**Kick-off: collaborative palletizer on a lift column**

Small food and packaging plants still stack cartons by hand at the end of the line. They want a machine that drops between two pallets and can share the aisle with people. We will build 200 a year.

**The work**
- Six-axis arm rated 20 kg, gripper included. Cartons weigh up to 17 kg and measure from 300 × 200 × 150 to 450 × 450 × 400 mm.
- Cartons arrive on a roller conveyor, 860 mm high, that ends behind the machine.
- One 1,200 × 800 mm pallet (EN 13698-1) stands on each side, long side along the machine and 50 mm clear of it.
- Stacks reach 2,100 mm above the floor. The top layer is set down from 100 mm above.
- 450 cartons an hour when the area is guarded.

**The place**
- Footprint at most 1,700 × 800 mm.
- With the lift down, the cabinet and everything on its roof, the arm apart, stay under 1,250 mm, so the operator sees both pallets.
- At most 500 kg. It is moved by a hand pallet truck (forks 550 mm wide overall, 85 mm high when lowered) and then anchored.
- Dry indoor hall, IP20.
- Single-phase 220 V, at most 3.3 kW. Compressed air at 7 bar.

**People**
- Safety functions to PL d, category 3.
- When someone may be near, the carton moves at no more than 250 mm/s and pushes with no more than 140 N.
- The moving column must not trap fingers.
- A stop or a mains failure must not drop the carton.

**Interfaces**
- Tool face to ISO 9409-1-50-4-M6, so customers can fit their own grippers.
- Operator's screen and emergency stop at one end.

**Cost**
- Works cost of €20,000, assembled and tested.

Processes and suppliers are open.

---

**What the far corner of the pallet asks**

1. **Worst reach.** The base is 710 mm wide, so a pallet spans 405 to 1,205 mm from the centre line. The smallest carton in the far corner lies 1,195 mm from the swing axis. Its top is at about 295 mm in the first layer, and the tool must rise to 2,200 mm for the last.

2. **Arm lengths: 810 and 715 mm.** Together they span 1,525 mm. The shoulder stands 1,275 mm above the floor with the lift down. The bottom corner needs a span of 1,319 mm. The top corner needs 1,534 mm, out of reach; with 500 mm of lift it needs 1,221.
   - A longer arm loses. At full stretch the payload alone loads the shoulder with 20 × 9.81 × 1.65 = 324 N m. With the arm's own weight I estimate 585, against the 586 its gear bears on average.

**A column that disappears into the cabinet**

3. **Layout.** A carriage on a tall outside mast is simpler, but the mast would stand in the arm's swing and above the 1,250 mm limit. So a 244 mm square column carries the arm and sinks behind the electrical panel. The mast holds a 335 mm carriage, 500 mm of stroke, and 15 mm of overrun and a 15 mm buffer at each end: 895 mm. With foot and head it ends at 1,073.5 mm, just under the roof's underside at 1,078.

4. **Narrow gaps.** The column is an extrusion with the arm plate's own outline, smooth on four sides. Over the whole stroke it leaves a gap of 5 or 6 mm all round. The mast head closes the opening behind it and reaches 25 mm forward round both rear corners, where a straight edge would leave about 9 mm.

5. **Lift drive.** About 110 kg moves, or 1.08 kN. A 750 W servo, 2:1 belt and 25 × 10 ball screw give 2.4 × 2 × 2π × 0.9 / 0.01 = 2.7 kN. A sliding screw at 30% efficiency would hold itself, but gives only 0.9 kN. The ball screw runs back under 1.7 N m, so an 8 N m brake sits on the screw itself, where a broken belt can't bypass it.

6. **Guides.** Two rails and four blocks, 212 mm apart in height. The screw lifts on the column's own axis, so the guides take little more than the arm's moment: 802 / 0.212 / 2 = 1.9 kN on a block, and nearly as much again if J1 swings at its peak, against a rating of 26.5 kN. Milled shoulders locate both rails and one rail's blocks.

**Six joints from three sizes**

7. **Cost decides the arm.** A bought 20 kg arm would take most of the €20,000. I build joints in three sizes instead: large for J1 and J2, medium for J3, small for J4 to J6. Each has a frameless motor, strain wave reducer with crossed roller bearing, brake and dual encoder round a hollow shaft.

| Joint | Needs | Gear, average / peak | Motor needs / gives |
|---|---|---|---|
| J1 | 20 × 4 × 1.66 = 133 N m to stop the payload at 4 m/s², plus the arm | 586 / 802 | 6.5 / 6.8 N m |
| J2 | 585 N m (estimate) | 586 / 802 | 6.5 / 6.8 |
| J3 | 250 N m (estimate) | 281 / 459 | 3.1 / 3.2 |
| J4, J5 | at most 25 to hold the payload + 28 to stop it | 63 / 107 | 0.84 / 0.85 |
| J6 | no weight about its axis | 63 / 107 | 0.84 / 0.85 |

   Motor torque is the gear's average over its ratio (120, or 100 in the wrist) and 75% efficiency.

8. **Structure.** The upper arm is a 130 × 4 tube: 802 N m / 48.4 cm³ = 17 MPa. The forearm is 90 × 3: 459 / 17.3 = 27 MPa. Whether the welds bear that isn't shown: their fatigue must be worked out for heat-softened metal before release. Both tubes are 6061, with flared ends welded in. Sockets and spigots with radial screws join the links, and rubber rings cover the screws and running gaps. The forearm root enters the elbow 44 mm deep and is bonded, because it carries J3's moment on a wrist's diameter.

**Holding a carton through a stop**

9. **Vacuum made at the gripper.** A pump in the cabinet would draw 85 l/min through the arm's 4 mm hose bore: 113 m/s even at free-air density. So compressed air goes up the arm and an ejector sits in the gripper. It wants 4 bar; I allow 3 bar of loss, hence the full 7 bar.

10. **Pad.** Six foam cells total 161 cm² and hold 1,050 N at −65 kPa, against a carton's 167 N. Stopping at 4 m/s² tips the carton with 17 × 4 × 0.2 = 13.6 N m; the pad's lip stays pressed up to 26 N m. At 184 × 128 mm it fits the smallest carton. A bistable valve keeps the vacuum on without current, while compressed air flows.

**Power, cables and people**

11. **Supply.** J2 at full torque and speed takes 38 A at 48 V, about 1.8 kW, so the joints can't all peak at once. The controller caps their sum at 2.3 kW, to keep the whole machine under 3.3. Capacitor modules carry a controlled stop when the mains fails.

12. **Cables.** A 14 mm harness and 8 mm hose follow the lift in a chain 25 × 16 mm inside, radius 125. From the arm plate, loose cores and a 6 mm hose run through the hollow shafts from board to board. Each section unplugs, so joints come off singly.

13. **Safety.** Two processors in each joint watch separate encoders and report to a PL d safety controller. It limits speed and force unless the site's scanner or fence reports the area clear.

**Bought**
- Reducers, motors, brakes, encoders, bearings
- Rails, ball screw, servo, energy chain
- Supplies, controller, safety controller, screen, switches
- Ejector, valves, connectors, locks

**Making 200 a year**
- *Base:* S235 box sections and a 10 mm deck, sawn or laser cut, welded and powder coated. Cross beams leave a fork opening 950 × 95 mm.
- *Cabinet:* 2 mm sheet, laser cut, bent and welded. It carries no lift load.
- *Mast:* 12 mm plate, laser cut, milled where rails and joints seat, screwed together so welding can't pull the rails out of line.
- *Housings and elbow:* A356 sand castings with machined seats. Die-casting tools for four shapes don't pay at 200 to 600 each.
- *Flanges, motor seats, shafts, caps, foot:* turned, then drilled or milled.
- *Column and gripper body:* sawn from extrusions.
- *Seam rings:* moulded EPDM.

**Assembly**
1. Weld and coat base and cabinet.
2. Bolt the mast to the deck. Fit rails, blocks, carriage plate, then the column with its screw, and the servo, belt and chain.
3. Fit the electrical panel and lower the cabinet over the lift. Screw it down through door and hatch openings; fit doors and hatch.
4. Build each drive on its reducer and slide it into its housing.
5. Stack the arm from the foot up, threading cables and hoses, then plug and tie them and close the caps.
6. Fit the gripper; calibrate; test earthing, stops and vacuum.

*Service:* boards come out through the caps; the hatch opens the bay behind the mast.

**Check against the brief**
- Payload 20 kg: to be tested, with the joints warm. At full stretch J2 needs an estimated 585 N m of the 586 its gear bears, so it has no margin. The arm must be weighed and the sum redone; above 586, the controller must keep full loads short of full stretch.
- Pallet corners and 2,100 mm stack: met; the tool reaches about 2,690 mm at the far corner.
- Conveyor at 860 mm: met. Carton tops lie at 1,010 to 1,260 mm there, which asks a span of at most 722.
- 450 an hour: to be tested with the joints capped at 2.3 kW, and only with guarding. Unguarded, 250 mm/s makes it much slower, and porous board keeps to that speed even with guarding.
- Footprint: met as drawn, 1,486 × 710 mm over the floor brackets; open until the air bottle has its place.
- Height, lift down: met, 1,134 mm over the lamps.
- Mass: not shown. It is 430 kg on estimate, to which the air bottle and its fittings must be added.
- Pallet truck: met, with 10 mm above the forks. Four brackets take M12 anchors, whose pull has to be worked out for the site's floor.
- IP20: met; the cabinet's widest openings, at the doors' corners, are about 7 mm, against 12.5. The gap round the column rules out more for the cabinet.
- 220 V: met. 3.3 kW: not shown. Joints at 2.3 kW, controls at 0.24 and the lift at 1.08 kN × 0.2 m/s = 0.22 draw 2.3 / 0.9 + 0.24 / 0.9 + 0.22 / 0.7 = 3.1 kW, if the supplies are 90% efficient and the lift 70%. Those are guesses: the draw must be measured, and the joints' cap lowered if it is over. With the joints at 3 kW it would be 3.9.
- 7 bar air: to be tested; it is enough only if the lines lose no more than 3 bar.
- PL d: to be worked out to ISO 13849-1 for each safety function. 250 mm/s, 140 N: to be tested.
- Finger gaps: met, 5 or 6 mm all round the column. ISO 13857 lets a fingertip 10 mm into such a slot, where the column is smooth. The shoulder stays 103 mm above the roof; a finger needs 25. The 9 mm that a straight mast head would leave at the rear corners stops the 12 mm test finger, which is meant for live parts, but not a small fingertip.
- Carton kept in a stop or mains failure: to be tested while compressed air flows, missed without it. Porous board that holds only −50 kPa travels at 250 mm/s, even when the area is guarded. A mains failure can also stop the site's compressor, and then the vacuum fades. A bottle of compressed air must then take over at 7 bar: 20 l at 200 bar give 20 × 193 = 3,860 l, over 15 minutes at the ejector's 210 l/min. Whether the carton can be taken off in that time must be tested, and the bottle costs floor space and mass that the figures above leave out. Its place and straps, the reducer from 200 bar and the valve that changes over have still to be worked out.
- Tool face: met in threads, dowel hole, recess and rim. The flange is 80 mm across, but its last 10 mm are turned down to the standard's 63, so that a tool can centre on them. The connector's collar fills 1.8 mm of the recess, and in 6 mm of depth a customer's solid pilot could enter only 4.2 mm. So the recess is 8 mm deep and leaves the pilot 6.2.
- Screen and emergency stop at one end: met, both on the front console.
- €20,000: not costed. Shared joint sizes, sand castings and sheet work serve it, but quotes must show it before release.
- My trade-off: the doors open over the pallets, so a loaded pallet must be moved first. An empty one passes under the door.

The model that follows doesn't have the air bottle and what belongs to it, and can't be released without them.

design.py (build123d, millimetres) builds the pieces and their assembly, and ends with product, the parts list, where each made piece names the folder of its shop programs. Its other words: bodies: what moves as one, the first standing still; joins: how the copies of a body hold; joints: a tree, each at 0 in the pose drawn; after: joints that move first; holds_by: the pair that keeps a setting, or hand, or load; stops: copies that meet at the end of a range; couples: gears, screws, belts and cables; cables: drawn only; order: each copy with the way it comes from, and how far; show: about six seconds of the product at work; stands: false if it is held, hung or bolted down; mounted: what a wall, door or bench holds; yearly: how many are made in a year; spec: the ratings, loads, sizes and flows of such a product; drives: what moves each axis; tools: tool points with their payload; unit: two parts of one bought reducer or screw. Part 1 of 5:

FILE: design.py
"""Collaborative palletizer: a six-axis arm for 20 kg on a lift column that retracts into the control cabinet."""

import math
from collections import defaultdict
from dataclasses import dataclass
from functools import cache

from build123d import *


# ---------------------------------------------------------------- base
BASE_FRONT, BASE_LENGTH, BASE_WIDTH = -60, 1350, 710
PAD_SIDE, PAD_HEIGHT = 100, 15
BEAM_WIDTH, BEAM_HEIGHT, BEAM_WALL, BEAM_CAP = 200, 80, 6, 5
FRAME_TUBE, FRAME_WALL = 50, 4
CROSS_X, CROSS_PORT = (610, 980), 14  # cross members under the mast, each with a hole for cables
DECK = 10
BRACKET_WIDTH, BRACKET_HEIGHT, BRACKET_REACH, BRACKET_SHEET, BRACKET_Y = 75, 88, 68, 5, 238
BRACKET_SCREWS = [(y, z) for y in (-18, 18) for z in (41, 69)]
SENSOR_X, SENSOR_D, SENSOR_LENGTH, SENSOR_SUNK = 812, 12, 65, 2  # a sensor looks out of each side rail at the middle block of an EN 13698-1 pallet
DECK_GLAND, EARTH_STUD = (480, 100), (245, -110)
DECK_UNITS = {"Arm hold-up": ((90, 30), (80, 150, 70)), "Control hold-up": ((165, 30), (50, 150, 70))}  # capacitor banks under the console: place and size
UNIT_EAR, UNIT_PLATE = 14, 3.5  # by which the electrical units are screwed down
BASE_X = BASE_FRONT + BASE_LENGTH / 2
BEAM_Z = PAD_HEIGHT + BEAM_HEIGHT / 2
FRAME_Z = PAD_HEIGHT + BEAM_HEIGHT + FRAME_TUBE / 2
DECK_TOP = FRAME_Z + FRAME_TUBE / 2 + DECK

# ---------------------------------------------------------------- cabinet
LENGTH, WIDTH, ROOF_Z, CORNER, SHEET = 1230, 380, 1080, 10, 2
CONSOLE_LOW, CONSOLE_RUN = 915, 295
LEDGE = 14  # level strip at the console's foot, which lies on the walls' bent corners
ROOF_BEND = 3
WALL_RETURN = 35
SOLE, SOLE_MARGIN, SOLE_CORNER, SOLE_INSIDE = 10, 26, 30, 32
SOLE_SCREWS = [(x, y) for x in (330, 570, 800) for y in (-176, 176)] + [(1213, y) for y in (-55, 55)]  # inside the doors and the hatch
DOOR_X, DOOR_Z, DOOR_OPENING, DOOR_GAP, DOOR_DEPTH = 606, 513, (707, 550), 3, 18
DOOR_PIVOT, DOOR_PIN, DOOR_PIN_LENGTH, DOOR_SWING = 10, 6, 20, 100
LUG_WIDTH, LUG_DEPTH, LUG, LUG_SCREW = 50, 28, 12, 22
CATCH_X, KEEPER, KEEPER_SCREWS = 310, (24, 13, 10), 14  # from the door's middle
LOCK_X, LOCK_D, LOCK_FLATS, LOCK_LENGTH, LOCK_CAM, LOCK_LAP = 254, 19, 16, 30, (40, 16, 2), 8
HATCH_Z, HATCH, HATCH_OPENING, HATCH_SCREWS = 630, (290, 780), (250, 740), (270, 240, 2, 4)  # in the rear wall
VENT_X, VENT_Z, VENT_SIDE, VENT_CUT, VENT_SCREWS = 98, 249, 154, 125, 138
OUTLET_Z, INLET_Z, INLET_Y = 900, 205, 115  # outlet filter in the hatch, and under it the entries for mains, guarding and conveyor
AIR_X, AIR_Z, AIR_OUT, AIR_GLAND_X = 1165, 830, 55, 1110  # the air unit stands outside the far wall, its ports so far from it
ROOF_OPENING_X, ROOF_OPENING = 879, (402, 254)
SCREEN_UP, SCREEN, SCREEN_CUT, SCREEN_SCREWS = 197, (238, 292), (214, 268), (200, 281)
CONTROLS_UP, CONTROLS_PITCH, CONTROL_HOLE = 38, 48, 22.3
NECK, NECK_LENGTH = 22, 16  # the thread of 22 mm controls and of the glands
ROOF_BUTTON_X, LAMP_X, LAMP_Y = 340, 416, 91
ISOLATOR_Z = 750
UPRIGHT, UPRIGHT_HEIGHT = (12, 40), 690
PANEL_X, PANEL_Z, PANEL, PANEL_SHEET, PANEL_SCREWS = 384, 515, (316, 640), 5, (296, 600)  # it stands between the doors
BOSS_X, BOSS_Z, BOSS = (215, 320), 700, (24, 10)  # earthing bosses on each wall and its door
WALL_Z = DECK_TOP + SOLE
CONSOLE_ANGLE = math.degrees(math.atan2(ROOF_Z - CONSOLE_LOW, CONSOLE_RUN))
LEDGE_Z = CONSOLE_LOW + LEDGE * math.tan(math.radians(CONSOLE_ANGLE))
CONSOLE = Pos(0, 0, CONSOLE_LOW) * Rot(0, -CONSOLE_ANGLE, 0)

# ---------------------------------------------------------------- lift
AXIS_X, STROKE, OVERRUN, SWITCH_PAST = 806, 500, 15, 5  # the limit switches and then the buffers lie beyond either end of the stroke
PLATE, FACED = 12, 11.5  # as rolled, and milled on both faces
ARM_PLATE_SIDE, ARM_PLATE_CORNER, ARM_PLATE, ARM_PLATE_TOP = 244, 10, 20, 1085
FOOT_SOCKET, FOOT_UNION = Pos(-45, -50) * Rot(0, 0, 180), Pos(-25, 60)  # on the arm plate, under the foot
COLUMN, COLUMN_WALL, COLUMN_BOTTOM, COLUMN_PORTS = ARM_PLATE_SIDE, 6, 350, ((0, 160), (-55, 115))  # ports for the arm's socket and the air: y and height
COLUMN_SCREWS, SCREW_PORT, COLUMN_LAND = (109, 24), (18, 6.8, 3.4), (12, 38)  # a screw port's outside, bore and slit; a land's thickness and breadth
CARRIAGE_WIDTH, CARRIAGE_HEIGHT, CARRIAGE_PLATE, CARRIAGE_SHOULDER = 280, 335, 24, 5
CARRIAGE_SCREWS, KEY_PORT = [(z, y) for z in (2, 44, 158) for y in (-87, 87)], 15  # from its middle; they go in through ports in the mast
RAIL_LENGTH, RAIL_WIDTH, RAIL_HEIGHT, RAIL_PITCH, RAIL_HOLES, RAIL_Y = 840, 23, 22, 60, 14, 110
RAIL_SEAT, SEAT_PLAY = 2.5, 0.5  # each rail lies against its seat's shoulder on +y
BLOCK_LENGTH, BLOCK_WIDTH, BLOCK_HEIGHT, BLOCK_SCREWS, BLOCK_PITCH = 84, 48, 40, 35, 212
BUFFER_D, BUFFER_HEIGHT, BUFFER_Y = 25, 15, 50
MAST_WIDTH, RIB_Y, RIB_FOOT, RIB_HEAD, RIB_SCREWS = 300, 70, 180, 110, (155, 6)
RIB_PORT, CABLE_PORT = 24, (60, 28)  # the cables' way through a rib
CHAIN_X, CHAIN_RADIUS, CHAIN, CHAIN_ROOM = 664, 125, (36, 22), (25, 16)  # the energy chain hangs before the column; its width and height outside and inside
CHAIN_FIXED_Z, CHAIN_MOVING_Z, CHAIN_PITCH, CHAIN_LINKS = 650, 385, 30.5, 23
CHAIN_END, CHAIN_STRIP = 45, 5  # length of an end link, which is the breadth of the strip that carries it; that strip's thickness
MAST_FOOT_X = (548, 1190)
MAST_SCREWS = [(x, y) for x in (570, 905, 1030, 1165) for y in (-125, 125)]
HEAD_GAP, HEAD_END, HEAD_WRAP = 5, 1115, 25  # the gap to the column is too narrow for a finger; the head reaches so far forward round the column's rear corners
SWITCH_GAP = 2  # the factor 1 sensors are sure of the aluminium carriage at 3.2
SCREW_D, SCREW_LEAD, SCREW_LENGTH, JOURNAL, SCREW_END = 25, 10, 640, (20, 65), (16, 57)
NUT_D, NUT_LENGTH, NUT_FLANGE, NUT_PCD = 40, 85, (62, 12), 51
SUPPORT_D, SUPPORT_DEPTH, SUPPORT_FLANGE, SUPPORT_PCD = 57, 30, (68, 22), 70
LIFT_BRAKE, LIFT_BRAKE_PCD, BRAKE_MOUNT = (103, 30), 90, 31
BEARING_PLATE, BEARING_POSTS, BEARING_POST = (160, 300), (124, 270), 99
SERVO_PLATE, SERVO_POSTS, SERVO_POST, POST_D = (96, 170), (56, 130), 36, 25
SERVO_SIDE, SERVO_LENGTH, SERVO_PILOT, SERVO_PCD, SERVO_SHAFT = 80, 160, 70, 90, (19, 35)
BELT_PITCH, BELT_WIDTH, SMALL_TEETH, LARGE_TEETH, BELT_CENTRES = 5, 15, 24, 48, 209
MAST_Z = DECK_TOP + FACED
CARRIAGE_X = AXIS_X + COLUMN / 2
CARRIAGE_Z = MAST_Z + BUFFER_HEIGHT + OVERRUN + CARRIAGE_HEIGHT / 2
SWITCH_FACE = CARRIAGE_X + CARRIAGE_PLATE + SWITCH_GAP
RAIL_X = CARRIAGE_X + CARRIAGE_PLATE + BLOCK_HEIGHT
MAST_HEIGHT = CARRIAGE_HEIGHT + STROKE + 2 * (OVERRUN + BUFFER_HEIGHT)
MAST_BACK, MAST_MIDDLE = RAIL_X - RAIL_SEAT + PLATE, MAST_Z + MAST_HEIGHT / 2
HEAD_X = (CARRIAGE_X + HEAD_GAP, HEAD_END)
BUFFER_X = HEAD_X[0] + BUFFER_D / 2
COLUMN_LENGTH = ARM_PLATE_TOP - ARM_PLATE - COLUMN_BOTTOM
SUPPORT_Z = MAST_Z + BEARING_POST + FACED
LIFT_BRAKE_Z = SUPPORT_Z - FACED - BRAKE_MOUNT
SERVO_X, SERVO_Z = AXIS_X - BELT_CENTRES, MAST_Z + SERVO_POST + PLATE
BELT_Z = MAST_Z + 21
CHAIN_MOVING_Y = (CHAIN[1] - COLUMN) / 2
CHAIN_FIXED_Y = CHAIN_MOVING_Y + 2 * CHAIN_RADIUS
CHAIN_BEND_Z = (CHAIN_FIXED_Z + CHAIN_MOVING_Z + math.pi * CHAIN_RADIUS - CHAIN_LINKS * CHAIN_PITCH) / 2

# ---------------------------------------------------------------- arm
YAW, LEAN, DIP = 9.5, 21, 55  # J1 from the conveyor's line, upper arm from upright, forearm below level
UPPER_ARM, FOREARM = 810, 715
UPPER_TUBE, UPPER_WALL, FOREARM_TUBE, FOREARM_WALL, TUBE_PLUG = 130, 4, 90, 3, 12
FLARE_BLEND, FLARE_STUB = 40, 8  # radius at either end of a tube fitting's cone; the weld lies so far beyond it
FOOT_D, FOOT_HEIGHT, FOOT_RIM, FOOT_PCD, FOOT_SEAT = 240, 82, 10, 210, 24
ELBOW_OFFSET, ELBOW_R, ELBOW_NECK, ELBOW_WALL = 66, 59, 170, 5.5
RING, CAP_PLATE, CAP_GAP, LOGO_BAND = 2, 3, 0.2, 36
RING_STRETCH = 1.3  # a seam ring is moulded so much under its step's radius: 1.5 to 2.8%, three to five times the mould's tolerance
RING_LIP, LIP_TRAVEL = 3, 0.8  # its lip spans so far, and is bent back by so much
ROOT = 34  # the forearm's spigot reaches so much deeper than a wrist's, and is bonded
BEARING_WIDTH, SEAT_WALL, BOARD = 7, 11, 1.6
WAVE, SHAFT_FLAT, HEAD_FLANGE = 2, 0.6, 2  # room for the bearing's wave washer; flats for the brake's disc; the encoder head's flange
DISC_PLAY = 0.15  # between each of those flats and the brake's disc
HEAT_BLOCK, HEAT_SCREWS, FOIL, GAP_PAD = (15, 56, 20), 48, 0.5, 2  # between a bridge and its cap
CLOCK_PIN, CLOCK_Z, CLOCK_SUNK = (4, 10), 1, 7  # a dowel in each spigot enters a slot of its socket
PRY_D, PRY_REACH, PRY_DEPTH = 8, 2.5, 1.2  # two notches under each cap's rim
HOSE, SUPPLY_HOSE, HARNESS = 6, 8, 14  # the gripper's air runs through the hollow shafts; the hose and the arm's cable up to the column
SWIVEL_D, SWIVEL_REACH, SWIVEL_STEM, SWIVEL_Z, SWIVEL_TIE = 10, 20, 8.5, 10.5, 17.5  # the rotary elbow over each board, and where it is tied down
TIE, TIE_HOLE, BOARD_BORE = (2.5, 1), 2.8, 27  # a cable tie's band and its holes; the hole that passes the largest plug
TOOL_D, TOOL_LENGTH = 84, 37
TOOL_PCD, TOOL_RIM, TOOL_RECESS, TOOL_RECESS_DEPTH, TOOL_DOWEL, TOOL_BORE = 50, (63, 10), 31.5, 8, 6, 14  # ISO 9409-1-50-4-M6; the rim's diameter and length; the recess takes a 6 mm pilot over the connector's collar
TOOL_THREAD, TOOL_SOCKET, TOOL_COLLAR, TOOL_PLUG = (18, 1), 12, (24, 1.8), (16, 24)  # the sealed connector in the flange's bore

# ---------------------------------------------------------------- gripper
ADAPTER_D, ADAPTER, ADAPTER_BORE = 96, 8, 24
GRIP_PLATE, GRIP_PLATE_SIZE, GRIP_SCREWS = 8, (100, 134), (76, 110)
GRIP_WIDTH, GRIP_HEIGHT, GRIP_LENGTH, GRIP_ROUND = 128, 58, 164, 14
GRIP_GROOVE, GRIP_GROOVE_Z = (4, 10), -33  # along either side: depth and width
GRIP_SIDE, GRIP_TOP, GRIP_WEB, GRIP_PLENUM, GRIP_FLOOR, GRIP_WINDOW = 9, 6, 4, (92, 8), 4, 68
GRIP_COVER, FOAM = 10, 15
PLATE_POCKET, PLATE_POCKET_Y = (56, 23, 5), 51  # these lighten the plate from below: length, width, depth
COVER_POCKET, COVER_POCKET_Z = (104, 23, 7), -24  # and each cover from inside
GASKET, GASKET_SIZE, GASKET_POCKET = 2, (104, 13), 1.3  # closed-cell foam, squeezed by 35%
# Six cells of 161 cm2 in all hold 1050 N at -65 kPa. Under 17 kg the outer lip stays pressed up to 26.4 N m, twice the 13.4 of a stop at 4 m/s2.
# An open cell's restrictor passes 54 l/min, which the vacuum switch notices; at -50 kPa the other five hold 670 N and 11 N m.
CELL_GRID, FOAM_CELL, SUCTION_HOLE = (59, 55, 2, 3), (54, 50), 2.8
CARTON = (420, 435, 395)
PUMP_Y, PUMP_SIZE, PUMP_SCREWS = 58, (96, 44, 32), 40
EXHAUST, EXHAUST_THREAD, SILENCER = (-8, -19), (20, 1), (22, 24, 14)  # the pump's outlet, y and z on it; its silencer's diameter, length and bore
ELBOW_X, ELBOW_THREAD, VACUUM_HOSE = 22, (14, 1), 12


@dataclass(frozen=True)
class Plug:
    name: str
    size: tuple  # what stands out of its socket, with the solder cups or crimps: length, width, height
    pitch: float  # of its two cores
    core: float  # diameter of a core, or of the bus cable

    axis = property(lambda p: BOARD + p.size[2] / 2)


@dataclass(frozen=True)
class Port:
    """A socket that lies on a drive board. Its cable leaves at an angle, on a line that passes the axis at a distance."""
    plug: Plug
    angle: float
    across: float
    mouth: float  # along that line: the socket's mouth, the cable's tie, and where it goes down to the branch
    tie: float
    down: float = 0

    def at(self, along, aside=0, z=0):
        return Rot(0, 0, self.angle) * Pos(along, self.across + aside, z)


XT90, XT60, XT30 = Plug("XT90", (17, 21, 10.4), 10.9, 4.6), Plug("XT60", (13, 15.6, 8.2), 7.2, 4.6), Plug("XT30", (10, 10.2, 5.2), 5, 2.8)
PH, GH = Plug("PH", (3, 17.8, 5.6), 0, 4), Plug("GH", (2.5, 11.3, 4.4), 0, 3)
SKEW = -10  # of the power socket toward the branch, and of the board's flat


@dataclass(frozen=True)
class Size:
    """One size of joint. z runs along its axis from the middle of the seam ring to the cap, and its branch points along x."""
    name: str
    radius: float  # of the barrel
    seam: float  # from the crossing of barrel and branch to either seam ring
    back: float  # from the crossing to the cap's face
    band: float  # width of the seam ring
    cap_circle: float  # radius of the cap's screws
    flare: tuple  # tube fitting: where its collar and its cone end
    wall: float
    spigot: float  # radius of what enters a socket
    radial: tuple  # screws round a socket: count, thread, length
    cap: tuple  # radius and depth of the cap's spigot, lug height, thread, screw length
    gear: int  # frame size of the strain wave unit
    ratio: int
    flange: tuple  # its flange: diameter, thickness, bolt circle, count, thread, screw length
    case: tuple  # its case: diameter, length before and behind the flange's seat
    output: tuple  # its output: diameter, bolt circle, count, thread, screw length
    hub: tuple  # its wave generator: diameter, bolt circle, thread, screw length
    stator: tuple  # diameter, bore, stack, end winding, bare rim
    seat: tuple  # motor seat: diameter, bolt circle, thread, screw length
    shaft: tuple  # rotor shaft: bore, bearing seat, rotor seat
    brake: tuple  # diameter, length, bolt circle, thread, screw length
    rings: tuple  # outer diameters of the two encoder rings
    rib: float  # thickness of the rib that takes the motor's heat to the housing; joints with one have a heat block too
    board: tuple  # radius, its flat toward the branch, the pillars' radius and angle
    plug: tuple  # the motor's: distance from the axis, pitch of its contacts, width, height of the board's header, and where its leads come up
    lead: float  # diameter of a motor lead
    rating: tuple  # N m that the gear bears on average and at peak, degrees a second
    shaft_ports: tuple  # power and bus, toward the hollow shaft
    branch_ports: tuple

    mouth = property(lambda s: s.band / 2)
    lip = property(lambda s: s.band / 2 - 1)  # end of a socket, and the reducer's output face
    floor = property(lambda s: -s.band / 2 - 1)  # of a socket
    neck = property(lambda s: s.spigot - 3)
    web = property(lambda s: s.band / 2 + 1)  # of the output flange
    fitting_end = property(lambda s: s.flare[1] + FLARE_STUB)
    top = property(lambda s: s.seam + s.back - CAP_PLATE)
    cap_floor = property(lambda s: s.top - s.cap[1])
    lug_z = property(lambda s: s.cap_floor - s.cap[2])
    shoulder = property(lambda s: s.lip + s.case[1])  # where the reducer's flange seats
    shoulder_end = property(lambda s: s.shoulder + 2.5 * s.flange[4] + 1)
    rear = property(lambda s: s.shoulder + s.case[2])
    hub_end = property(lambda s: s.rear + 3)
    rotor_z = property(lambda s: s.hub_end + 2 * s.hub[2] + 0.5)
    stator_end = property(lambda s: s.rotor_z + 1 + s.stator[2])
    seat_end = property(lambda s: s.stator_end + s.stator[3] + 1 + SEAT_WALL)
    brake_end = property(lambda s: s.seat_end + s.brake[1])
    ring_end = property(lambda s: s.brake_end + 5)
    board_z = property(lambda s: s.brake_end + 9.5)
    bearing_z = property(lambda s: s.seat_end - WAVE - BEARING_WIDTH)
    ring_seat = property(lambda s: s.shaft[1] / 2 - SHAFT_FLAT - 0.1)  # radius of the shaft under the motor's encoder ring
    seat_flange = property(lambda s: s.rib or s.seat[2])
    seat_fit = property(lambda s: s.case[0] / 2 - 0.2)  # the rib's bore
    block_x = property(lambda s: 13 - s.plug[0])
    gear_bore = property(lambda s: s.shaft[0] / 2 + 2)  # radius of the way through the reducer: an anvil backs the shaft's pilot there while bearing and encoder ring are pressed on
    collar = property(lambda s: s.gear_bore + 1)  # radius of the cable tube's collar, which is sunk in the reducer's output
    tube = property(lambda s: s.shaft[0] / 2 - 0.5)  # outer radius of the cable tube
    tube_bore = property(lambda s: s.tube - 1 - s.gear // 30 * 0.5)
    board_bore = property(lambda s: min(s.tube_bore + 2.5, BOARD_BORE / 2))
    branch = property(lambda s: frame((s.seam, 0, s.seam), z=(1, 0, 0), x=(0, 0, -1)))


LARGE = Size("Large", 92, 108, 98, 16, 68, (28, 95), 6, 83, (16, 5, 16), (87, 6, 12, 4, 16), 40, 120, (170, 14, 158, 12, 6, 25), (140, 30, 40), (118, 88, 12, 8, 20),
             (72, 62, 4, 10), (115, 87, 40, 6.5, 2.5), (123, 131, 4, 16), (36, 40, 50), (90, 22, 80, 4, 30), (68, 50), 10, (70, 65, 55, 45), (53, 5.7, 12, 16, 50), 4, (586, 802, 120),
             (Port(XT90, -90, 0, -39, -19), Port(PH, 90, 0, -33, -21)), (Port(XT90, SKEW, 24, 38, 58, 75), Port(PH, 0, -17, 42, 54, 75)))
MEDIUM = Size("Medium", 77, 90, 88, 12, 68, (16, 52), 5.5, 69, (16, 4, 16), (72.5, 6, 12, 4, 16), 32, 120, (142, 11, 132, 12, 5, 20), (115, 25, 32.5), (97, 72, 12, 6, 16),
              (56, 47, 4, 10), (85, 64, 32, 6, 2), (92, 102, 4, 16), (26, 30, 36), (66, 17, 57, 4, 25), (46, 35), 10, (60, 52.5, 41, 55), (40.5, 5.7, 12, 16, 36.5), 3, (281, 459, 120),
              (Port(XT30, -90, 0, -30, -17.5), Port(GH, 90, 0, -34, -20)), (Port(XT60, SKEW, 20, 30, 45.5, 63), Port(PH, 0, -19, 33, 43, 61)))
SMALL = Size("Small", 50, 63, 72, 10, 32, (12, 42), 4.5, 43.5, (12, 3, 12), (46.5, 5, 7, 3, 12), 20, 100, (90, 8, 84, 12, 3, 16), (77, 19, 25.5), (62, 46, 8, 4, 12),
             (39, 33, 3, 8), (60, 45, 18, 4, 1.5), (64, 70.5, 3, 8), (17, 20, 25), (47, 12, 40.5, 3, 20), (31, 23), 0, (41.5, 32, 28, 66), (28.5, 3, 8, 8.5, 26), 1.7, (63, 107, 180),
             (Port(XT30, 90, 0, -25, -13.5), Port(GH, -90, 0, -31, -25.5)), (Port(XT30, SKEW, 15.5, 16, 27.5, 38.5), Port(GH, 0, -13.2, 13.4, SWIVEL_TIE, 38)))
SIZES = (LARGE, MEDIUM, SMALL)
UPPER_LENGTH = UPPER_ARM - LARGE.seam - MEDIUM.seam - LARGE.fitting_end - MEDIUM.fitting_end
FOREARM_LENGTH = FOREARM - ELBOW_NECK - SMALL.seam - 2 * SMALL.fitting_end

# ---------------------------------------------------------------- features that many pieces share
UP = (Align.CENTER, Align.CENTER, Align.MIN)
DOWN = (Align.CENTER, Align.CENTER, Align.MAX)
PITCH = {3: 0.5, 4: 0.7, 5: 0.8, 6: 1, 8: 1.25, 10: 1.5, 12: 1.75}
CLEARANCE = {3: 3.4, 4: 4.5, 5: 5.5, 6: 6.6, 8: 9, 10: 11, 12: 13.5}
CAP_HEAD = {3: (5.5, 2.5), 4: (7, 3), 5: (8.5, 4), 6: (10, 5), 8: (13, 6), 10: (16, 8), 12: (18, 10)}  # diameter, key
WASHERS = {4: (4.3, 9, 0.8), 6: (6.4, 12, 1.6), 10: (10.5, 20, 2)}  # ISO 7089: bore, diameter, thickness
FIT, SLIP, BOND, PASTE = 0.02, 0.03, 0.03, 0.1  # on the radius: a pilot's play, a spigot's, a bond line, a film of heat paste
RACE, PRESS = 0.005, 0.02  # a bearing's grip on its shaft, k5; an encoder ring's
EDGE_BREAK = 0.3  # of cut edges that a hand meets; it isn't drawn
SUNK = 0.3  # countersunk heads lie so far under the face
DRILL_POINT = 0.3  # height of a 118 degree point, by the diameter


def frame(origin, z, x):
    return Location(Plane(origin, x_dir=x, z_dir=z))


def on_circle(radius, count, z, start=0.0, down=False):
    """Places on a bolt circle; their z points out of the face."""
    return [Rot(0, 0, start + k * 360 / count) * Pos(radius, 0, z) * Rot(180 * down, 0, 0) for k in range(count)]


def round_rim(radius, count, z):
    """Places round a cylinder; their z points outward."""
    return [Rot(0, 0, (k + 0.5) * 360 / count) * Pos(radius, 0, z) * Rot(0, 90, 0) for k in range(count)]


def on_corners(size, z, down=False):
    return [Pos(i * size[0] / 2, j * size[1] / 2, z) * Rot(180 * down, 0, 0) for i in (-1, 1) for j in (-1, 1)]


def within(place, places):
    return [place * p for p in places]


@dataclass(frozen=True)
class Holes:
    """Like holes. Each place lies on the face, with z pointing out of it."""
    places: list
    d: float
    depth: float
    tap: bool = False
    blind: bool = False
    ream: bool = False
    pitch: float = 0  # of a fine thread
    sink: float = 0  # diameter of a countersink
    bore: tuple = ()  # diameter and depth of a counterbore

    lead = property(lambda h: h.pitch or PITCH[h.d])
    core = property(lambda h: round(h.d - h.lead + 0.001, 1) if h.tap else h.d)
    drill_depth = property(lambda h: h.depth + (3 * h.lead if h.tap and h.blind else 0))

    def outline(self):
        r = self.d / 2
        if self.sink:
            points = [(0, 1), (self.sink / 2 + 1, 1), (r, r - self.sink / 2)]
        elif self.bore:
            points = [(0, 0), (self.bore[0] / 2, 0), (self.bore[0] / 2, -self.bore[1]), (r, -self.bore[1])]
        else:
            points = [(0, 0), (r, 0)]
        points.append((r, -self.depth))
        if self.blind and self.tap:
            points += [(self.core / 2, -self.depth), (self.core / 2, -self.drill_depth)]
        return points + [(0, -self.drill_depth - self.blind * DRILL_POINT * self.core)]


def clear(places, thread, depth, **more):
    return Holes(places, CLEARANCE[thread], depth, **more)


def countersunk(places, thread, depth):
    return clear(places, thread, depth, sink=round(2.24 * thread + 2 * SUNK, 1))


def tapped(places, thread, depth, **more):
    return Holes(places, thread, depth, tap=True, **more)


def bevelled(outline):
    """An outline with its chamfers: a third number at a corner is the chamfer there."""
    points = []
    for k, corner in enumerate(outline):
        here = Vector(corner[:2])
        for other in (outline[k - 1], outline[(k + 1) % len(outline)]) if len(corner) > 2 else ():
            spot = here + (Vector(other[:2]) - here).normalized() * corner[2]
            points.append((spot.X, spot.Y))
        if len(corner) == 2:
            points.append(corner)
    return points


def spun(outline):
    """The solid of an (r, z) outline about the z axis."""
    return Solid.revolve(Face(Wire.make_polygon([(r, 0, z) for r, z in bevelled(outline)])), 360, Axis.Z)


def half_section(outline, blends=()):
    """The sketch of an (r, z) outline. blends: corners that are rounded, each with its radius."""
    with BuildSketch(mode=Mode.PRIVATE) as half:
        with BuildLine():
            Polyline(*bevelled(outline), close=True)
        make_face()
        for corner, radius in blends:
            fillet(half.vertices().sort_by_distance(corner)[0], radius)
    return half.sketch


def turned(outline, mode=Mode.ADD, blends=()):
    """Revolves an (r, z) outline in the part that is being built."""
    revolve(Plane.XZ * half_section(outline, blends), Axis.Z, mode=mode)


def drilled(*groups):
    """Cuts holes in the part that is being built."""
    for holes in groups:
        add([spun(holes.outline()).moved(place) for place in holes.places], mode=Mode.SUBTRACT)


def sleeve(inner, outer, z0, z1, edge=0.0):
    corners = [(inner, z0), (outer, z0), (outer, z1), (inner, z1)]
    return [(*c, edge) if edge and c[0] else c for c in corners]


@cache
def make_ring(inner, outer, z0, z1, edge=0.0):
    with BuildPart() as ring:
        turned(sleeve(inner, outer, z0, z1, edge))
    return ring.part


@cache
def make_screw(standard, thread, length):
    r, (head, key) = thread / 2, CAP_HEAD[thread]
    shank = [(0, -length), (r, -length, 0.1 * thread)]
    with BuildPart() as screw:
        if standard == "ISO10642":
            top, key = 0, CAP_HEAD[max(thread - 1, 3)][1] if thread > 3 else 2
            turned([*shank, (r, -0.62 * thread), (1.12 * thread, 0), (0, 0)])
        elif standard == "ISO7380":
            top, key = 0.55 * thread, key - 1
            turned([*shank, (r, 0), (head / 2, 0), (head / 2, 0.1 * thread), (0.42 * head, 0.32 * thread), (0.27 * head, top), (0, top)])
        elif standard == "ISO4026":
            top, key = 0, r
            turned([*shank, (r, 0), (0, 0)])
        else:
            top = thread
            turned([*shank, (r, 0), (head / 2, 0), (head / 2, top), (0, top)])
        with BuildSketch(Plane.XY.offset(top)):
            RegularPolygon(key / 2, 6, major_radius=False)
        extrude(amount=-0.45 * thread, mode=Mode.SUBTRACT)
    return screw.part


def make_washer(thread):
    bore, diameter, thickness = WASHERS[thread]
    return make_ring(bore / 2, diameter / 2, 0, thickness)


def make_nut(thread, flats, height):
    with BuildPart() as nut:
        with BuildSketch():
            RegularPolygon(flats / 2, 6, major_radius=False)
            Circle(thread / 2, mode=Mode.SUBTRACT)
        extrude(amount=height)
    return nut.part


def box_tube(width, height, wall, length):
    """A hollow section about the z axis, from z = 0."""
    with BuildSketch() as section:
        RectangleRounded(width, height, 2 * wall)
        RectangleRounded(width - 2 * wall, height - 2 * wall, wall, mode=Mode.SUBTRACT)
    extrude(section.sketch, length)


def flat_plate(size, thickness, corner, at=(0, 0)):
    with BuildSketch() as outline:
        with Locations(at):
            RectangleRounded(*size, corner)
    extrude(outline.sketch, thickness)


# ================================================================ base
def make_floor_pad():
    with BuildPart() as pad:
        Box(PAD_SIDE, PAD_SIDE, PAD_HEIGHT, align=UP)
    return pad.part


BEAM_LENGTH = BASE_WIDTH - 2 * BEAM_CAP
BEAM_HOLES = [tapped([frame((-BEAM_WIDTH / 2, z - BEAM_Z, BEAM_LENGTH / 2 + side * BRACKET_Y + y), (-1, 0, 0), (0, 0, 1)) for side in (-1, 1) for y, z in BRACKET_SCREWS], 6, BEAM_WALL)]


def make_base_beam():
    with BuildPart() as beam:
        box_tube(BEAM_WIDTH, BEAM_HEIGHT, BEAM_WALL, BEAM_LENGTH)
        drilled(*BEAM_HOLES)
    return beam.part


def make_beam_cap():
    with BuildPart() as cap:
        flat_plate((BEAM_WIDTH, BEAM_HEIGHT), BEAM_CAP, BEAM_WALL)
    return cap.part


def mitred_rail(length):
    """Its outer side, at -x, has the full length."""
    with BuildPart() as rail:
        box_tube(FRAME_TUBE, FRAME_TUBE, FRAME_WALL, length)
        split(bisect_by=Plane((-FRAME_TUBE / 2, 0, 0), z_dir=(-1, 0, 1)))
        split(bisect_by=Plane((-FRAME_TUBE / 2, 0, length), z_dir=(-1, 0, -1)))
    return rail.part


SIDE_RAIL_HOLES = [tapped([frame((FRAME_TUBE / 2, 0, SENSOR_X - BASE_FRONT), (1, 0, 0), (0, 0, 1))], SENSOR_D, FRAME_WALL, pitch=1),
                   Holes([frame((-FRAME_TUBE / 2, 0, SENSOR_X - BASE_FRONT), (-1, 0, 0), (0, 0, 1))], SENSOR_D + 1, FRAME_WALL)]


def make_side_rail():
    with BuildPart() as rail:
        add(mitred_rail(BASE_LENGTH))
        drilled(*SIDE_RAIL_HOLES)
    return rail.part


def make_end_rail():
    return mitred_rail(BASE_WIDTH)


CROSS_LENGTH = BASE_WIDTH - 2 * FRAME_TUBE
CROSS_HOLES = [Holes([frame((side * FRAME_TUBE / 2, 0, CROSS_LENGTH / 2 + DECK_GLAND[1]), (side, 0, 0), (0, 0, 1)) for side in (-1, 1)], CROSS_PORT, FRAME_WALL)]


def make_cross_member():
    with BuildPart() as member:
        box_tube(FRAME_TUBE, FRAME_TUBE, FRAME_WALL, CROSS_LENGTH)
        drilled(*CROSS_HOLES)
    return member.part


def unit_screws(size):
    return on_corners((size[0] - 20, size[1] + UNIT_EAR), UNIT_PLATE)


DECK_HOLES = [tapped([Pos(x - BASE_X, y, DECK) for x, y in MAST_SCREWS], 10, DECK),
              tapped([Pos(x - BASE_X, y, DECK - UNIT_PLATE) * p for (x, y), size in DECK_UNITS.values() for p in unit_screws(size)], 4, DECK),
              tapped([Pos(x - BASE_X, y, DECK) for x, y in SOLE_SCREWS], 8, DECK),
              tapped([Pos(EARTH_STUD[0] - BASE_X, EARTH_STUD[1], DECK)], 6, DECK),
              tapped([Pos(DECK_GLAND[0] - BASE_X, DECK_GLAND[1], DECK)], NECK, DECK, pitch=1.5)]


def make_deck():
    with BuildPart() as deck:
        flat_plate((BASE_LENGTH, BASE_WIDTH), DECK, 5)
        drilled(*DECK_HOLES)
    return deck.part


BRACKET_HOLES = [frame((-BRACKET_SHEET, y, z), (-1, 0, 0), (0, 0, 1)) for y, z in BRACKET_SCREWS]


def make_floor_bracket():
    t, bend = BRACKET_SHEET, 6
    with BuildPart() as bracket:
        with BuildSketch(Plane.XZ) as side:
            Polygon((0, 0), (0, BRACKET_HEIGHT), (-t, BRACKET_HEIGHT), (-t, t), (-BRACKET_REACH, t), (-BRACKET_REACH, 0), align=None)
            fillet(side.vertices().sort_by_distance((-t, t))[0], bend)
            fillet(side.vertices().sort_by_distance((0, 0))[0], bend + t)
        extrude(amount=BRACKET_WIDTH / 2, both=True)
        fillet(bracket.edges().filter_by(Axis.X).group_by(Axis.Z)[-1], 12)
        fillet(bracket.edges().filter_by(Axis.Z).group_by(Axis.X)[0], 6)
        with BuildSketch(Plane.YZ) as slots:
            with Locations(*BRACKET_SCREWS):
                SlotCenterToCenter(3, CLEARANCE[6], rotation=90)  # to set it down on the floor
        extrude(slots.sketch, -t, mode=Mode.SUBTRACT)
        drilled(clear([Pos(22 - BRACKET_REACH, 0, t)], 12, t))  # for an M12 floor anchor
    return bracket.part


# ================================================================ cabinet; its origin lies on the floor under the middle of its front
# The blanks of walls, roof and doors are brush-deburred on both faces before they are bent; the seams are welded, ground flush and rounded before coating. Neither is drawn
FAN_PLACE = frame((VENT_X, -WIDTH / 2, VENT_Z), (0, -1, 0), (1, 0, 0))
HATCH_PLACE = frame((LENGTH, 0, HATCH_Z), (1, 0, 0), (0, 1, 0))
HATCH_VENT, HATCH_SPOTS = Pos(0, OUTLET_Z - HATCH_Z, SHEET), GridLocations(*HATCH_SCREWS).local_locations
OUTLET_PLACE = HATCH_PLACE * HATCH_VENT
CLINCH = (5.4, 0.9, 7.9, 2)  # an M4 clinch nut: diameter and length of its shank, and of its body
ISOLATOR_PLACE = frame((0, 0, ISOLATOR_Z), (-1, 0, 0), (0, -1, 0))
INLET_PLACES = [frame((LENGTH, side * INLET_Y, INLET_Z), (1, 0, 0), (0, 1, 0)) for side in (-1, 0, 1)]
AIR_PLACE, AIR_GLAND_PLACE = (frame((x, WIDTH / 2, AIR_Z), (0, 1, 0), (-1, 0, 0)) for x in (AIR_X, AIR_GLAND_X))
REGULATOR_SCREWS = [Pos(side * 22, 45) for side in (-1, 1)]
CLINCH_PLACES = within(HATCH_PLACE, HATCH_SPOTS) + within(AIR_PLACE, REGULATOR_SCREWS)
CONTROL_PLACES = [CONSOLE * Pos(CONTROLS_UP, (2 - k) * CONTROLS_PITCH) for k in range(5)]
ROOF_BUTTON_PLACES = [Pos(ROOF_BUTTON_X, side * LAMP_Y, ROOF_Z) for side in (1, -1)]
LAMP_PLACES = [Pos(LAMP_X, side * LAMP_Y, ROOF_Z) for side in (1, -1)]
SCREEN_PLACE = CONSOLE * Pos(SCREEN_UP, 0)
CONSOLE_SHIFT = SHEET * math.tan(math.radians(CONSOLE_ANGLE / 2))
ROOF_OUTSIDE = [(0, LEDGE_Z), (LEDGE, LEDGE_Z), (CONSOLE_RUN, ROOF_Z), (LENGTH, ROOF_Z)]
ROOF_INSIDE = [(0, LEDGE_Z - SHEET), (LEDGE + CONSOLE_SHIFT, LEDGE_Z - SHEET), (CONSOLE_RUN + CONSOLE_SHIFT, ROOF_Z - SHEET), (LENGTH, ROOF_Z - SHEET)]


def cut_out(place, size, corner):
    with BuildSketch(Plane(place)) as window:
        RectangleRounded(*size, corner)
    extrude(window.sketch, -SHEET, mode=Mode.SUBTRACT)


def wall(side, mode):
    """The band of sheet round the cabinet, parted at its two seams, with the door's opening on that side."""
    seam = WALL_RETURN - WIDTH / 2
    with BuildSketch(Plane.XY.offset(WALL_Z)) as plan:
        with Locations((LENGTH / 2, 0)):
            RectangleRounded(LENGTH, WIDTH, CORNER)
            RectangleRounded(LENGTH - 2 * SHEET, WIDTH - 2 * SHEET, CORNER - SHEET, mode=Mode.SUBTRACT)
        Polygon((-1, -WIDTH), (LENGTH + 1, -WIDTH), (LENGTH + 1, seam), (WALL_RETURN, seam), (WALL_RETURN, WIDTH), (-1, WIDTH), align=None, mode=mode)
    extrude(plan.sketch, ROOF_Z - SHEET - WALL_Z, dir=(0, 0, 1))
    with BuildSketch(Plane.XZ) as slope:
        Polygon(*ROOF_INSIDE[:3], (ROOF_INSIDE[2][0], ROOF_Z), (0, ROOF_Z), align=None)
    extrude(slope.sketch, WIDTH, both=True, mode=Mode.SUBTRACT)
    cut_out(frame((DOOR_X, side * WIDTH / 2, DOOR_Z), (0, side, 0), (1, 0, 0)), DOOR_OPENING, 2)


def vent_opening(place):
    cut_out(place, (VENT_CUT, VENT_CUT), 2)
    drilled(clear(within(place, on_corners((VENT_SCREWS, VENT_SCREWS), 0)), 4, SHEET))


def make_front_wall():
    with BuildPart() as sheet:
        wall(-1, Mode.INTERSECT)
        vent_opening(FAN_PLACE)
        drilled(Holes([ISOLATOR_PLACE], CONTROL_HOLE, SHEET))
    return sheet.part


def make_rear_wall():
    with BuildPart() as sheet:
        wall(1, Mode.SUBTRACT)
        cut_out(HATCH_PLACE, HATCH_OPENING, 6)
        drilled(Holes([*INLET_PLACES, AIR_GLAND_PLACE], CONTROL_HOLE, SHEET), Holes(CLINCH_PLACES, CLINCH[0], SHEET))
    return sheet.part


def make_rear_hatch():
    """It opens the bay behind the mast: glands, limit switches, the ports to the carriage and the rear screws."""
    with BuildPart() as hatch:
        flat_plate(HATCH, SHEET, 6)
        vent_opening(HATCH_VENT)
        drilled(clear(within(Pos(0, 0, SHEET), HATCH_SPOTS), 4, SHEET))
    return hatch.part


def make_roof():
    with BuildPart() as roof:
        with BuildSketch(Plane.XZ) as side:
            Polygon(*ROOF_INSIDE, *ROOF_OUTSIDE[::-1], align=None)
            for corner, radius in ((ROOF_OUTSIDE[1], ROOF_BEND), (ROOF_INSIDE[1], ROOF_BEND + SHEET), (ROOF_OUTSIDE[2], ROOF_BEND + SHEET), (ROOF_INSIDE[2], ROOF_BEND)):
                fillet(side.vertices().sort_by_distance(corner)[0], radius)
        extrude(amount=WIDTH / 2, both=True)
        upright = roof.edges().filter_by(Axis.Z).group_by(Axis.X)
        fillet(upright[0] + upright[-1], CORNER)
        cut_out(Pos(ROOF_OPENING_X, 0, ROOF_Z), ROOF_OPENING, ARM_PLATE_CORNER + HEAD_GAP)
        cut_out(SCREEN_PLACE, SCREEN_CUT, 3)
        drilled(Holes(CONTROL_PLACES + ROOF_BUTTON_PLACES + LAMP_PLACES, CONTROL_HOLE, SHEET), clear(within(SCREEN_PLACE, on_corners(SCREEN_SCREWS, 0)), 3, SHEET))
    return roof.part


SOLE_HOLES = [clear([Pos(x - LENGTH / 2, y, SOLE) for x, y in SOLE_SCREWS], 8, SOLE)]


def make_sole():
    with BuildPart() as sole:
        with BuildSketch():
            RectangleRounded(LENGTH + 2 * SOLE_MARGIN, WIDTH + 2 * SOLE_MARGIN, SOLE_CORNER)
            RectangleRounded(LENGTH - 2 * SOLE_INSIDE, WIDTH - 2 * SOLE_INSIDE, 5, mode=Mode.SUBTRACT)
        extrude(amount=SOLE)
        drilled(*SOLE_HOLES)
    return sole.part


DOOR = (DOOR_OPENING[0] - 2 * DOOR_GAP, DOOR_OPENING[1] - 2 * DOOR_GAP)
PIVOT_X = DOOR_PIVOT - DOOR[0] / 2
KEEPER_SPOTS = [(CATCH_X + side * KEEPER_SCREWS / 2, KEEPER[1] / 2 - DOOR_DEPTH) for side in (-1, 1)]
DOOR_HOLES = [Holes([frame((PIVOT_X, side * DOOR[1] / 2, -DOOR_PIVOT), (0, side, 0), (1, 0, 0)) for side in (-1, 1)], DOOR_PIN + 0.5, SHEET),
              tapped([frame((x, side * DOOR[1] / 2, z), (0, side, 0), (1, 0, 0)) for side in (-1, 1) for x, z in KEEPER_SPOTS], 3, SHEET)]
DOOR_SHIM, DOOR_PLAY = WASHERS[6][2], 0.3  # washers between a door and its lugs take up the welding's tolerance
LOCK = Pos(LOCK_X, LOCK_CAM[0] - LOCK_LAP - DOOR[1] / 2 - DOOR_SHIM) * Rot(0, 0, -90)


def lock_sketch(play):
    """A cam lock's barrel with its two flats."""
    with BuildSketch() as barrel:
        Circle(LOCK_D / 2 + play)
        Rectangle(2 * LOCK_D, LOCK_FLATS + 2 * play, mode=Mode.INTERSECT)
    return barrel.sketch


def make_door():
    """A pan with its face on z = 0 and open corners. Turned over it is the far door, so both flanges take the keeper."""
    corner = 2 * SHEET
    with BuildPart() as door:
        for plane, across, along in ((Plane.XZ, *DOOR), (Plane.YZ, *DOOR[::-1])):
            with BuildSketch(plane):
                with Locations((0, -DOOR_DEPTH)):
                    RectangleRounded(across, 2 * DOOR_DEPTH, corner)
                    RectangleRounded(across - 2 * SHEET, 2 * (DOOR_DEPTH - SHEET), corner - SHEET, mode=Mode.SUBTRACT)
                    Rectangle(across, DOOR_DEPTH, align=(Align.CENTER, Align.MAX), mode=Mode.SUBTRACT)
            extrude(amount=along / 2 - corner, both=True)
        extrude(LOCK * lock_sketch(0.1), -SHEET, mode=Mode.SUBTRACT)
        drilled(*DOOR_HOLES)
    return door.part


LUG_HOLES = [Holes([Pos(0, DOOR_PIVOT - SHEET, LUG)], DOOR_PIN, LUG), tapped([Pos(0, LUG_SCREW, LUG)], 5, LUG)]


def make_door_lug():
    with BuildPart() as lug:
        Box(LUG_WIDTH, LUG_DEPTH, LUG, align=(Align.CENTER, Align.MIN, Align.MIN))
        drilled(*LUG_HOLES)
    return lug.part


PANEL_PLACE = frame((PANEL_X, 0, PANEL_Z), (0, -1, 0), (1, 0, 0))
UPRIGHT_HOLES = [tapped([frame((0, -UPRIGHT[1] / 2, PANEL_Z - DECK_TOP + side * PANEL_SCREWS[1] / 2), (0, -1, 0), (1, 0, 0)) for side in (-1, 1)], 5, 10, blind=True)]


def make_panel_upright():
    with BuildPart() as upright:
        Box(*UPRIGHT, UPRIGHT_HEIGHT, align=UP)
        drilled(*UPRIGHT_HOLES)
    return upright.part


# Units on the electrical panel: place on it, size, and the face that carries them (1 toward the near door)
PANEL_UNITS = {"Mains filter": ((-100, -190), (60, 120, 50), 1), "Lift drive": ((-10, -175), (70, 170, 135), 1), "Brake resistor": ((95, -168), (60, 190, 30), 1),
               "Arm supply": ((0, -160), (280, 178, 64), -1), "Controller": ((0, 120), (280, 240, 120), -1)}
# Units on the two rails, EN 60715 35 x 7.5: rail, place along it, size
RAIL_UNITS = {"Breaker": (0, (-108,), (36, 84, 68)), "Control supply": (0, (-50,), (63, 125, 113)), "Arm breaker": (0, (10,), (18, 84, 68)),
              "Contactor": (0, (50, 100), (45, 78, 86)), "Safety relay": (1, (-112,), (45, 99, 114)), "Terminal row": (1, (20,), (186, 50, 42))}
DIN_RAIL_Y, DIN_RAIL = (40, 210), (284, 35, 7.5)
DIN_SCREWS = [Pos(side * (DIN_RAIL[0] / 2 - 8), 0, 1) for side in (-1, 1)]
PANEL_PORTS, PANEL_PORT = ((10, -37), (75, 275)), 30  # holes for cables between its faces


def unit_place(name):
    spot, _, face = PANEL_UNITS[name]
    return Pos(*spot, PANEL_SHEET * (face > 0)) * Rot(0, 180 * (face < 0), 0)


PANEL_HOLES = [tapped([Pos(p.position.X, p.position.Y, PANEL_SHEET) for name in PANEL_UNITS for p in within(unit_place(name), unit_screws(PANEL_UNITS[name][1]))]
                      + [Pos(p.position.X, y, PANEL_SHEET) for y in DIN_RAIL_Y for p in DIN_SCREWS], 4, PANEL_SHEET)]


def make_electrical_panel():
    with BuildPart() as panel:
        flat_plate(PANEL, PANEL_SHEET, 5)
        drilled(clear(on_corners(PANEL_SCREWS, PANEL_SHEET), 5, PANEL_SHEET), Holes([Pos(*p, PANEL_SHEET) for p in PANEL_PORTS], PANEL_PORT, PANEL_SHEET), *PANEL_HOLES)
    return panel.part


# ================================================================ lift
# Mast and column are screwed together from machined pieces, so that the ball screw runs parallel to the rails.
FOOT_MIDDLE = sum(MAST_FOOT_X) / 2
EDGE_SCREW, EDGE_THREAD = 25, 16  # M6 into the edges of the mast's plates
MAST_EDGE_Y, RIB_FOOT_X, RIB_HEAD_X = (-132, -35, 35, 132), (30, 95, 160), (30, 90)
RIB_SPOTS = [p.position.X for p in GridLocations(RIB_SCREWS[0], 0, RIB_SCREWS[1], 1).local_locations]
MAST_SPOTS = [(MAST_BACK - PLATE / 2, y) for y in MAST_EDGE_Y] + [(MAST_BACK + x, side * RIB_Y) for side in (-1, 1) for x in RIB_FOOT_X]

MAST_FOOT_HOLES = [clear([Pos(x - FOOT_MIDDLE, y, FACED) for x, y in MAST_SCREWS], 10, FACED),
                   tapped(within(Pos(AXIS_X - FOOT_MIDDLE, 0), on_corners(BEARING_POSTS, FACED)) + within(Pos(SERVO_X - FOOT_MIDDLE, 0), on_corners(SERVO_POSTS, FACED)), 10, FACED),
                   tapped([Pos(BUFFER_X - FOOT_MIDDLE, side * BUFFER_Y, FACED) for side in (-1, 1)], 6, FACED),
                   countersunk([Pos(x - FOOT_MIDDLE, y) * Rot(180, 0, 0) for x, y in MAST_SPOTS], 6, FACED)]


def make_mast_foot():
    with BuildPart() as foot:
        flat_plate((MAST_FOOT_X[1] - MAST_FOOT_X[0], MAST_WIDTH), FACED, 6)
        drilled(*MAST_FOOT_HOLES)
    return foot.part


RAIL_SCREWS_X = [(k - (RAIL_HOLES - 1) / 2) * RAIL_PITCH for k in range(RAIL_HOLES)]
SWITCH_X = [side * ((CARRIAGE_HEIGHT + STROKE) / 2 + SWITCH_PAST) for side in (-1, 1)]
SEAT_WIDTH, SEAT_Y = RAIL_WIDTH + SEAT_PLAY, [side * RAIL_Y - SEAT_PLAY / 2 for side in (-1, 1)]
STRIP_SCREWS = [share * CHAIN_END / 6 for share in (1, 3, 5)]  # across a chain bracket
MAST_HOLES = [tapped([Pos(x, side * RAIL_Y, PLATE - RAIL_SEAT) for side in (-1, 1) for x in RAIL_SCREWS_X], 6, PLATE - RAIL_SEAT),
              clear([Pos(x, side * RIB_Y, PLATE) for side in (-1, 1) for x in RIB_SPOTS], 6, PLATE),
              tapped([Pos(x, 0, PLATE) for x in SWITCH_X], SENSOR_D, PLATE, pitch=1),
              tapped([frame((CHAIN_FIXED_Z + up - MAST_MIDDLE, MAST_WIDTH / 2, PLATE / 2), (0, 1, 0), (1, 0, 0)) for up in STRIP_SCREWS], 4, 13, blind=True),
              tapped([frame((-MAST_HEIGHT / 2, y, PLATE / 2), (-1, 0, 0), (0, 1, 0)) for y in MAST_EDGE_Y], 6, EDGE_THREAD, blind=True)]


def make_mast_plate():
    with BuildPart() as mast:
        Box(MAST_HEIGHT, MAST_WIDTH, PLATE, align=UP)
        with Locations(*[(0, y, PLATE) for y in SEAT_Y]):
            Box(MAST_HEIGHT, SEAT_WIDTH, RAIL_SEAT, align=DOWN, mode=Mode.SUBTRACT)
        drilled(Holes([Pos(CARRIAGE_Z + z - MAST_MIDDLE, y, PLATE) for z, y in CARRIAGE_SCREWS], KEY_PORT, PLATE), *MAST_HOLES)
    return mast.part


RIB_HOLES = [clear([Pos(RIB_HEAD / 2, share * MAST_HEIGHT, PLATE) for share in (0.1, 0.5, 0.9)], 6, PLATE),  # these hold it on the machine's table
             tapped([frame((x, MAST_HEIGHT, PLATE / 2), (0, 1, 0), (1, 0, 0)) for x in RIB_HEAD_X] + [frame((x, 0, PLATE / 2), (0, -1, 0), (1, 0, 0)) for x in RIB_FOOT_X]
                    + [frame((0, MAST_HEIGHT / 2 + y, PLATE / 2), (-1, 0, 0), (0, 1, 0)) for y in RIB_SPOTS], 6, EDGE_THREAD, blind=True)]


def make_mast_rib(stock=0):
    """stock: what the laser leaves on the back and the foot, which are milled square to each other."""
    with BuildPart() as rib:
        with BuildSketch():
            Polygon((-stock, -stock), (RIB_FOOT, -stock), (RIB_HEAD, MAST_HEIGHT), (-stock, MAST_HEIGHT), align=None)
            with Locations(CABLE_PORT):
                Circle(RIB_PORT / 2, mode=Mode.SUBTRACT)
        extrude(amount=PLATE)
        drilled(*RIB_HOLES)
    return rib.part


HEAD_MIDDLE = sum(HEAD_X) / 2
HEAD_HOLES = [tapped([Pos(BUFFER_X - HEAD_MIDDLE, side * BUFFER_Y, PLATE) for side in (-1, 1)], 6, PLATE),
              countersunk([Pos(MAST_BACK + x - HEAD_MIDDLE, side * RIB_Y, PLATE) for side in (-1, 1) for x in RIB_HEAD_X], 6, PLATE)]


def make_mast_head():
    """It lies close under the roof and shuts the opening behind the column and round its rear corners."""
    with BuildPart() as head:
        flat_plate((HEAD_X[1] - HEAD_X[0] + HEAD_WRAP, MAST_WIDTH), PLATE, 6, (-HEAD_WRAP / 2, 0))
        with BuildSketch():
            with Locations((AXIS_X - HEAD_MIDDLE, 0)):
                RectangleRounded(COLUMN + 2 * HEAD_GAP, COLUMN + 2 * HEAD_GAP, ARM_PLATE_CORNER + HEAD_GAP)
        extrude(amount=PLATE, mode=Mode.SUBTRACT)
        drilled(*HEAD_HOLES)
    return head.part


def column_screws(z, down=False):
    return [Rot(0, 0, turn) * Pos(COLUMN_SCREWS[0], side * COLUMN_SCREWS[1], z) * Rot(180 * down, 0, 0) for turn in (0, 90, 180, 270) for side in (-1, 1)]


def column_section():
    """An extrusion with the arm plate's outline: eight screw ports, and a land in each rear corner for the carriage."""
    inside, (outer, bore, slit), (land, breadth) = COLUMN - 2 * COLUMN_WALL, SCREW_PORT, COLUMN_LAND
    ports = column_screws(0)
    with BuildSketch() as section:
        RectangleRounded(COLUMN, COLUMN, ARM_PLATE_CORNER)
        Rectangle(inside, inside, mode=Mode.SUBTRACT)
        with Locations(*[(inside / 2, side * (inside - breadth) / 2) for side in (-1, 1)]):
            Rectangle(land - COLUMN_WALL, breadth, align=(Align.MAX, Align.CENTER))
        with Locations(*ports):
            Circle(outer / 2)
            Rectangle(outer / 2, outer, align=(Align.MIN, Align.CENTER))
            Circle(bore / 2, mode=Mode.SUBTRACT)
            Rectangle(outer, slit, align=(Align.MAX, Align.CENTER), mode=Mode.SUBTRACT)
    return section.sketch


SOCKET_THREAD, UNION_THREAD = (24, 1.5), (14, 1)
SOCKET_PLACE, UNION_PLACE = (frame((-COLUMN / 2, y, z), (-1, 0, 0), (0, 1, 0)) for y, z in COLUMN_PORTS)
CHAIN_SCREWS = [Pos(side * 6, 26) for side in (-1, 1)]
FIXED_REACH, MOVING_REACH = MAST_BACK - PLATE / 2 - CHAIN_X, 60  # from the chain to the screws of its brackets


def bulkhead_holes(socket, union, depth):
    return [tapped([place], d, depth, pitch=pitch) for place, (d, pitch) in ((socket, SOCKET_THREAD), (union, UNION_THREAD))]


COLUMN_HOLES = [*bulkhead_holes(SOCKET_PLACE, UNION_PLACE, COLUMN_WALL),
                tapped([frame((CHAIN_X + MOVING_REACH - AXIS_X, -COLUMN / 2, CHAIN_MOVING_Z + up - COLUMN_BOTTOM), (0, -1, 0), (1, 0, 0)) for up in STRIP_SCREWS], 4, COLUMN_WALL),
                tapped([frame((COLUMN / 2, y, CARRIAGE_Z + z - COLUMN_BOTTOM), (1, 0, 0), (0, 0, 1)) for z, y in CARRIAGE_SCREWS], 8, COLUMN_LAND[0]),
                tapped(column_screws(0, down=True) + column_screws(COLUMN_LENGTH), 8, 30, blind=True)]


def make_column():
    """Smooth on all four sides and flush with the arm plate, it fills the roof's opening to 6 mm over the whole stroke."""
    with BuildPart() as column:
        extrude(column_section(), COLUMN_LENGTH)
        drilled(*COLUMN_HOLES)
    return column.part


def chain_bracket_holes(reach):
    """For the chain's end link, and for the screws into the mast or the column."""
    return [tapped(within(Pos(0, 0, CHAIN_STRIP), CHAIN_SCREWS), 4, CHAIN_STRIP), countersunk([Pos(reach, y, CHAIN_STRIP) for y in STRIP_SCREWS], 4, CHAIN_STRIP)]


def make_chain_bracket(reach):
    with BuildPart() as bracket:
        flat_plate((abs(reach) + CHAIN[0], CHAIN_END + 6), CHAIN_STRIP, 3, (reach / 2, CHAIN_END / 2))
        drilled(*chain_bracket_holes(reach))
    return bracket.part


NUT_SCREWS = [Rot(0, 0, a) * Pos(NUT_PCD / 2, 0) for a in (0, 45, 135, 180, 225, 315)]
COLUMN_FLOOR_HOLES = [tapped(within(Pos(0, 0, FACED), NUT_SCREWS), 6, FACED), clear(column_screws(0, down=True), 8, FACED)]


def make_column_floor():
    with BuildPart() as floor:
        flat_plate((COLUMN - 2, COLUMN - 2), FACED, ARM_PLATE_CORNER)
        drilled(Holes([Pos(0, 0, FACED)], NUT_D + 1, FACED), *COLUMN_FLOOR_HOLES)
    return floor.part


BLOCK_SPOTS, BLOCK_SINK = [(i * BLOCK_PITCH / 2, j * RAIL_Y) for i in (-1, 1) for j in (-1, 1)], 7
SHOULDER_Y = RAIL_Y + BLOCK_WIDTH / 2
CARRIAGE_HOLES = [clear([Pos(*spot) * p for spot in BLOCK_SPOTS for p in on_corners((BLOCK_SCREWS, BLOCK_SCREWS), CARRIAGE_PLATE)], 6, CARRIAGE_PLATE, bore=(11, BLOCK_SINK)),
                  clear([Pos(*spot) * Rot(180, 0, 0) for spot in CARRIAGE_SCREWS], 8, CARRIAGE_PLATE)]


def make_carriage_plate():
    """The master rail's two blocks lie against its shoulder; the other two take their place from their own rail."""
    with BuildPart() as carriage:
        Box(CARRIAGE_HEIGHT, CARRIAGE_WIDTH, CARRIAGE_PLATE, align=UP)
        with Locations((0, -SHOULDER_Y)):
            Box(CARRIAGE_HEIGHT, CARRIAGE_WIDTH / 2 - SHOULDER_Y, CARRIAGE_SHOULDER, align=(Align.CENTER, Align.MAX, Align.MAX))
        drilled(*CARRIAGE_HOLES)
    return carriage.part


FOOT_DOWEL, ARM_PLATE_SINK = Pos(FOOT_PCD / 2, 0), 9
ARM_PLATE_HOLES = [tapped(on_circle(FOOT_PCD / 2, 4, ARM_PLATE, 45), 12, ARM_PLATE), Holes([Pos(0, 0, ARM_PLATE) * p for p in (FOOT_DOWEL, Rot(0, 0, 180) * FOOT_DOWEL)], 8, 13, blind=True, ream=True),
                   clear(column_screws(ARM_PLATE), 8, ARM_PLATE, bore=(14, ARM_PLATE_SINK))]  # the arm's foot covers the last
ARM_PLATE_PORTS = bulkhead_holes(*within(Pos(0, 0, ARM_PLATE), (FOOT_SOCKET, FOOT_UNION)), ARM_PLATE)


def make_arm_plate():
    with BuildPart() as plate:
        flat_plate((ARM_PLATE_SIDE, ARM_PLATE_SIDE), ARM_PLATE, ARM_PLATE_CORNER)
        chamfer(plate.faces().sort_by(Axis.Z)[-1].edges(), 1)
        drilled(*ARM_PLATE_HOLES, *ARM_PLATE_PORTS)
    return plate.part


BEARING_PLATE_HOLES = [clear(on_corners(BEARING_POSTS, FACED), 10, FACED), tapped(on_circle(SUPPORT_PCD / 2, 4, FACED, 45), 6, FACED), clear(on_circle(LIFT_BRAKE_PCD / 2, 4, FACED), 5, FACED)]
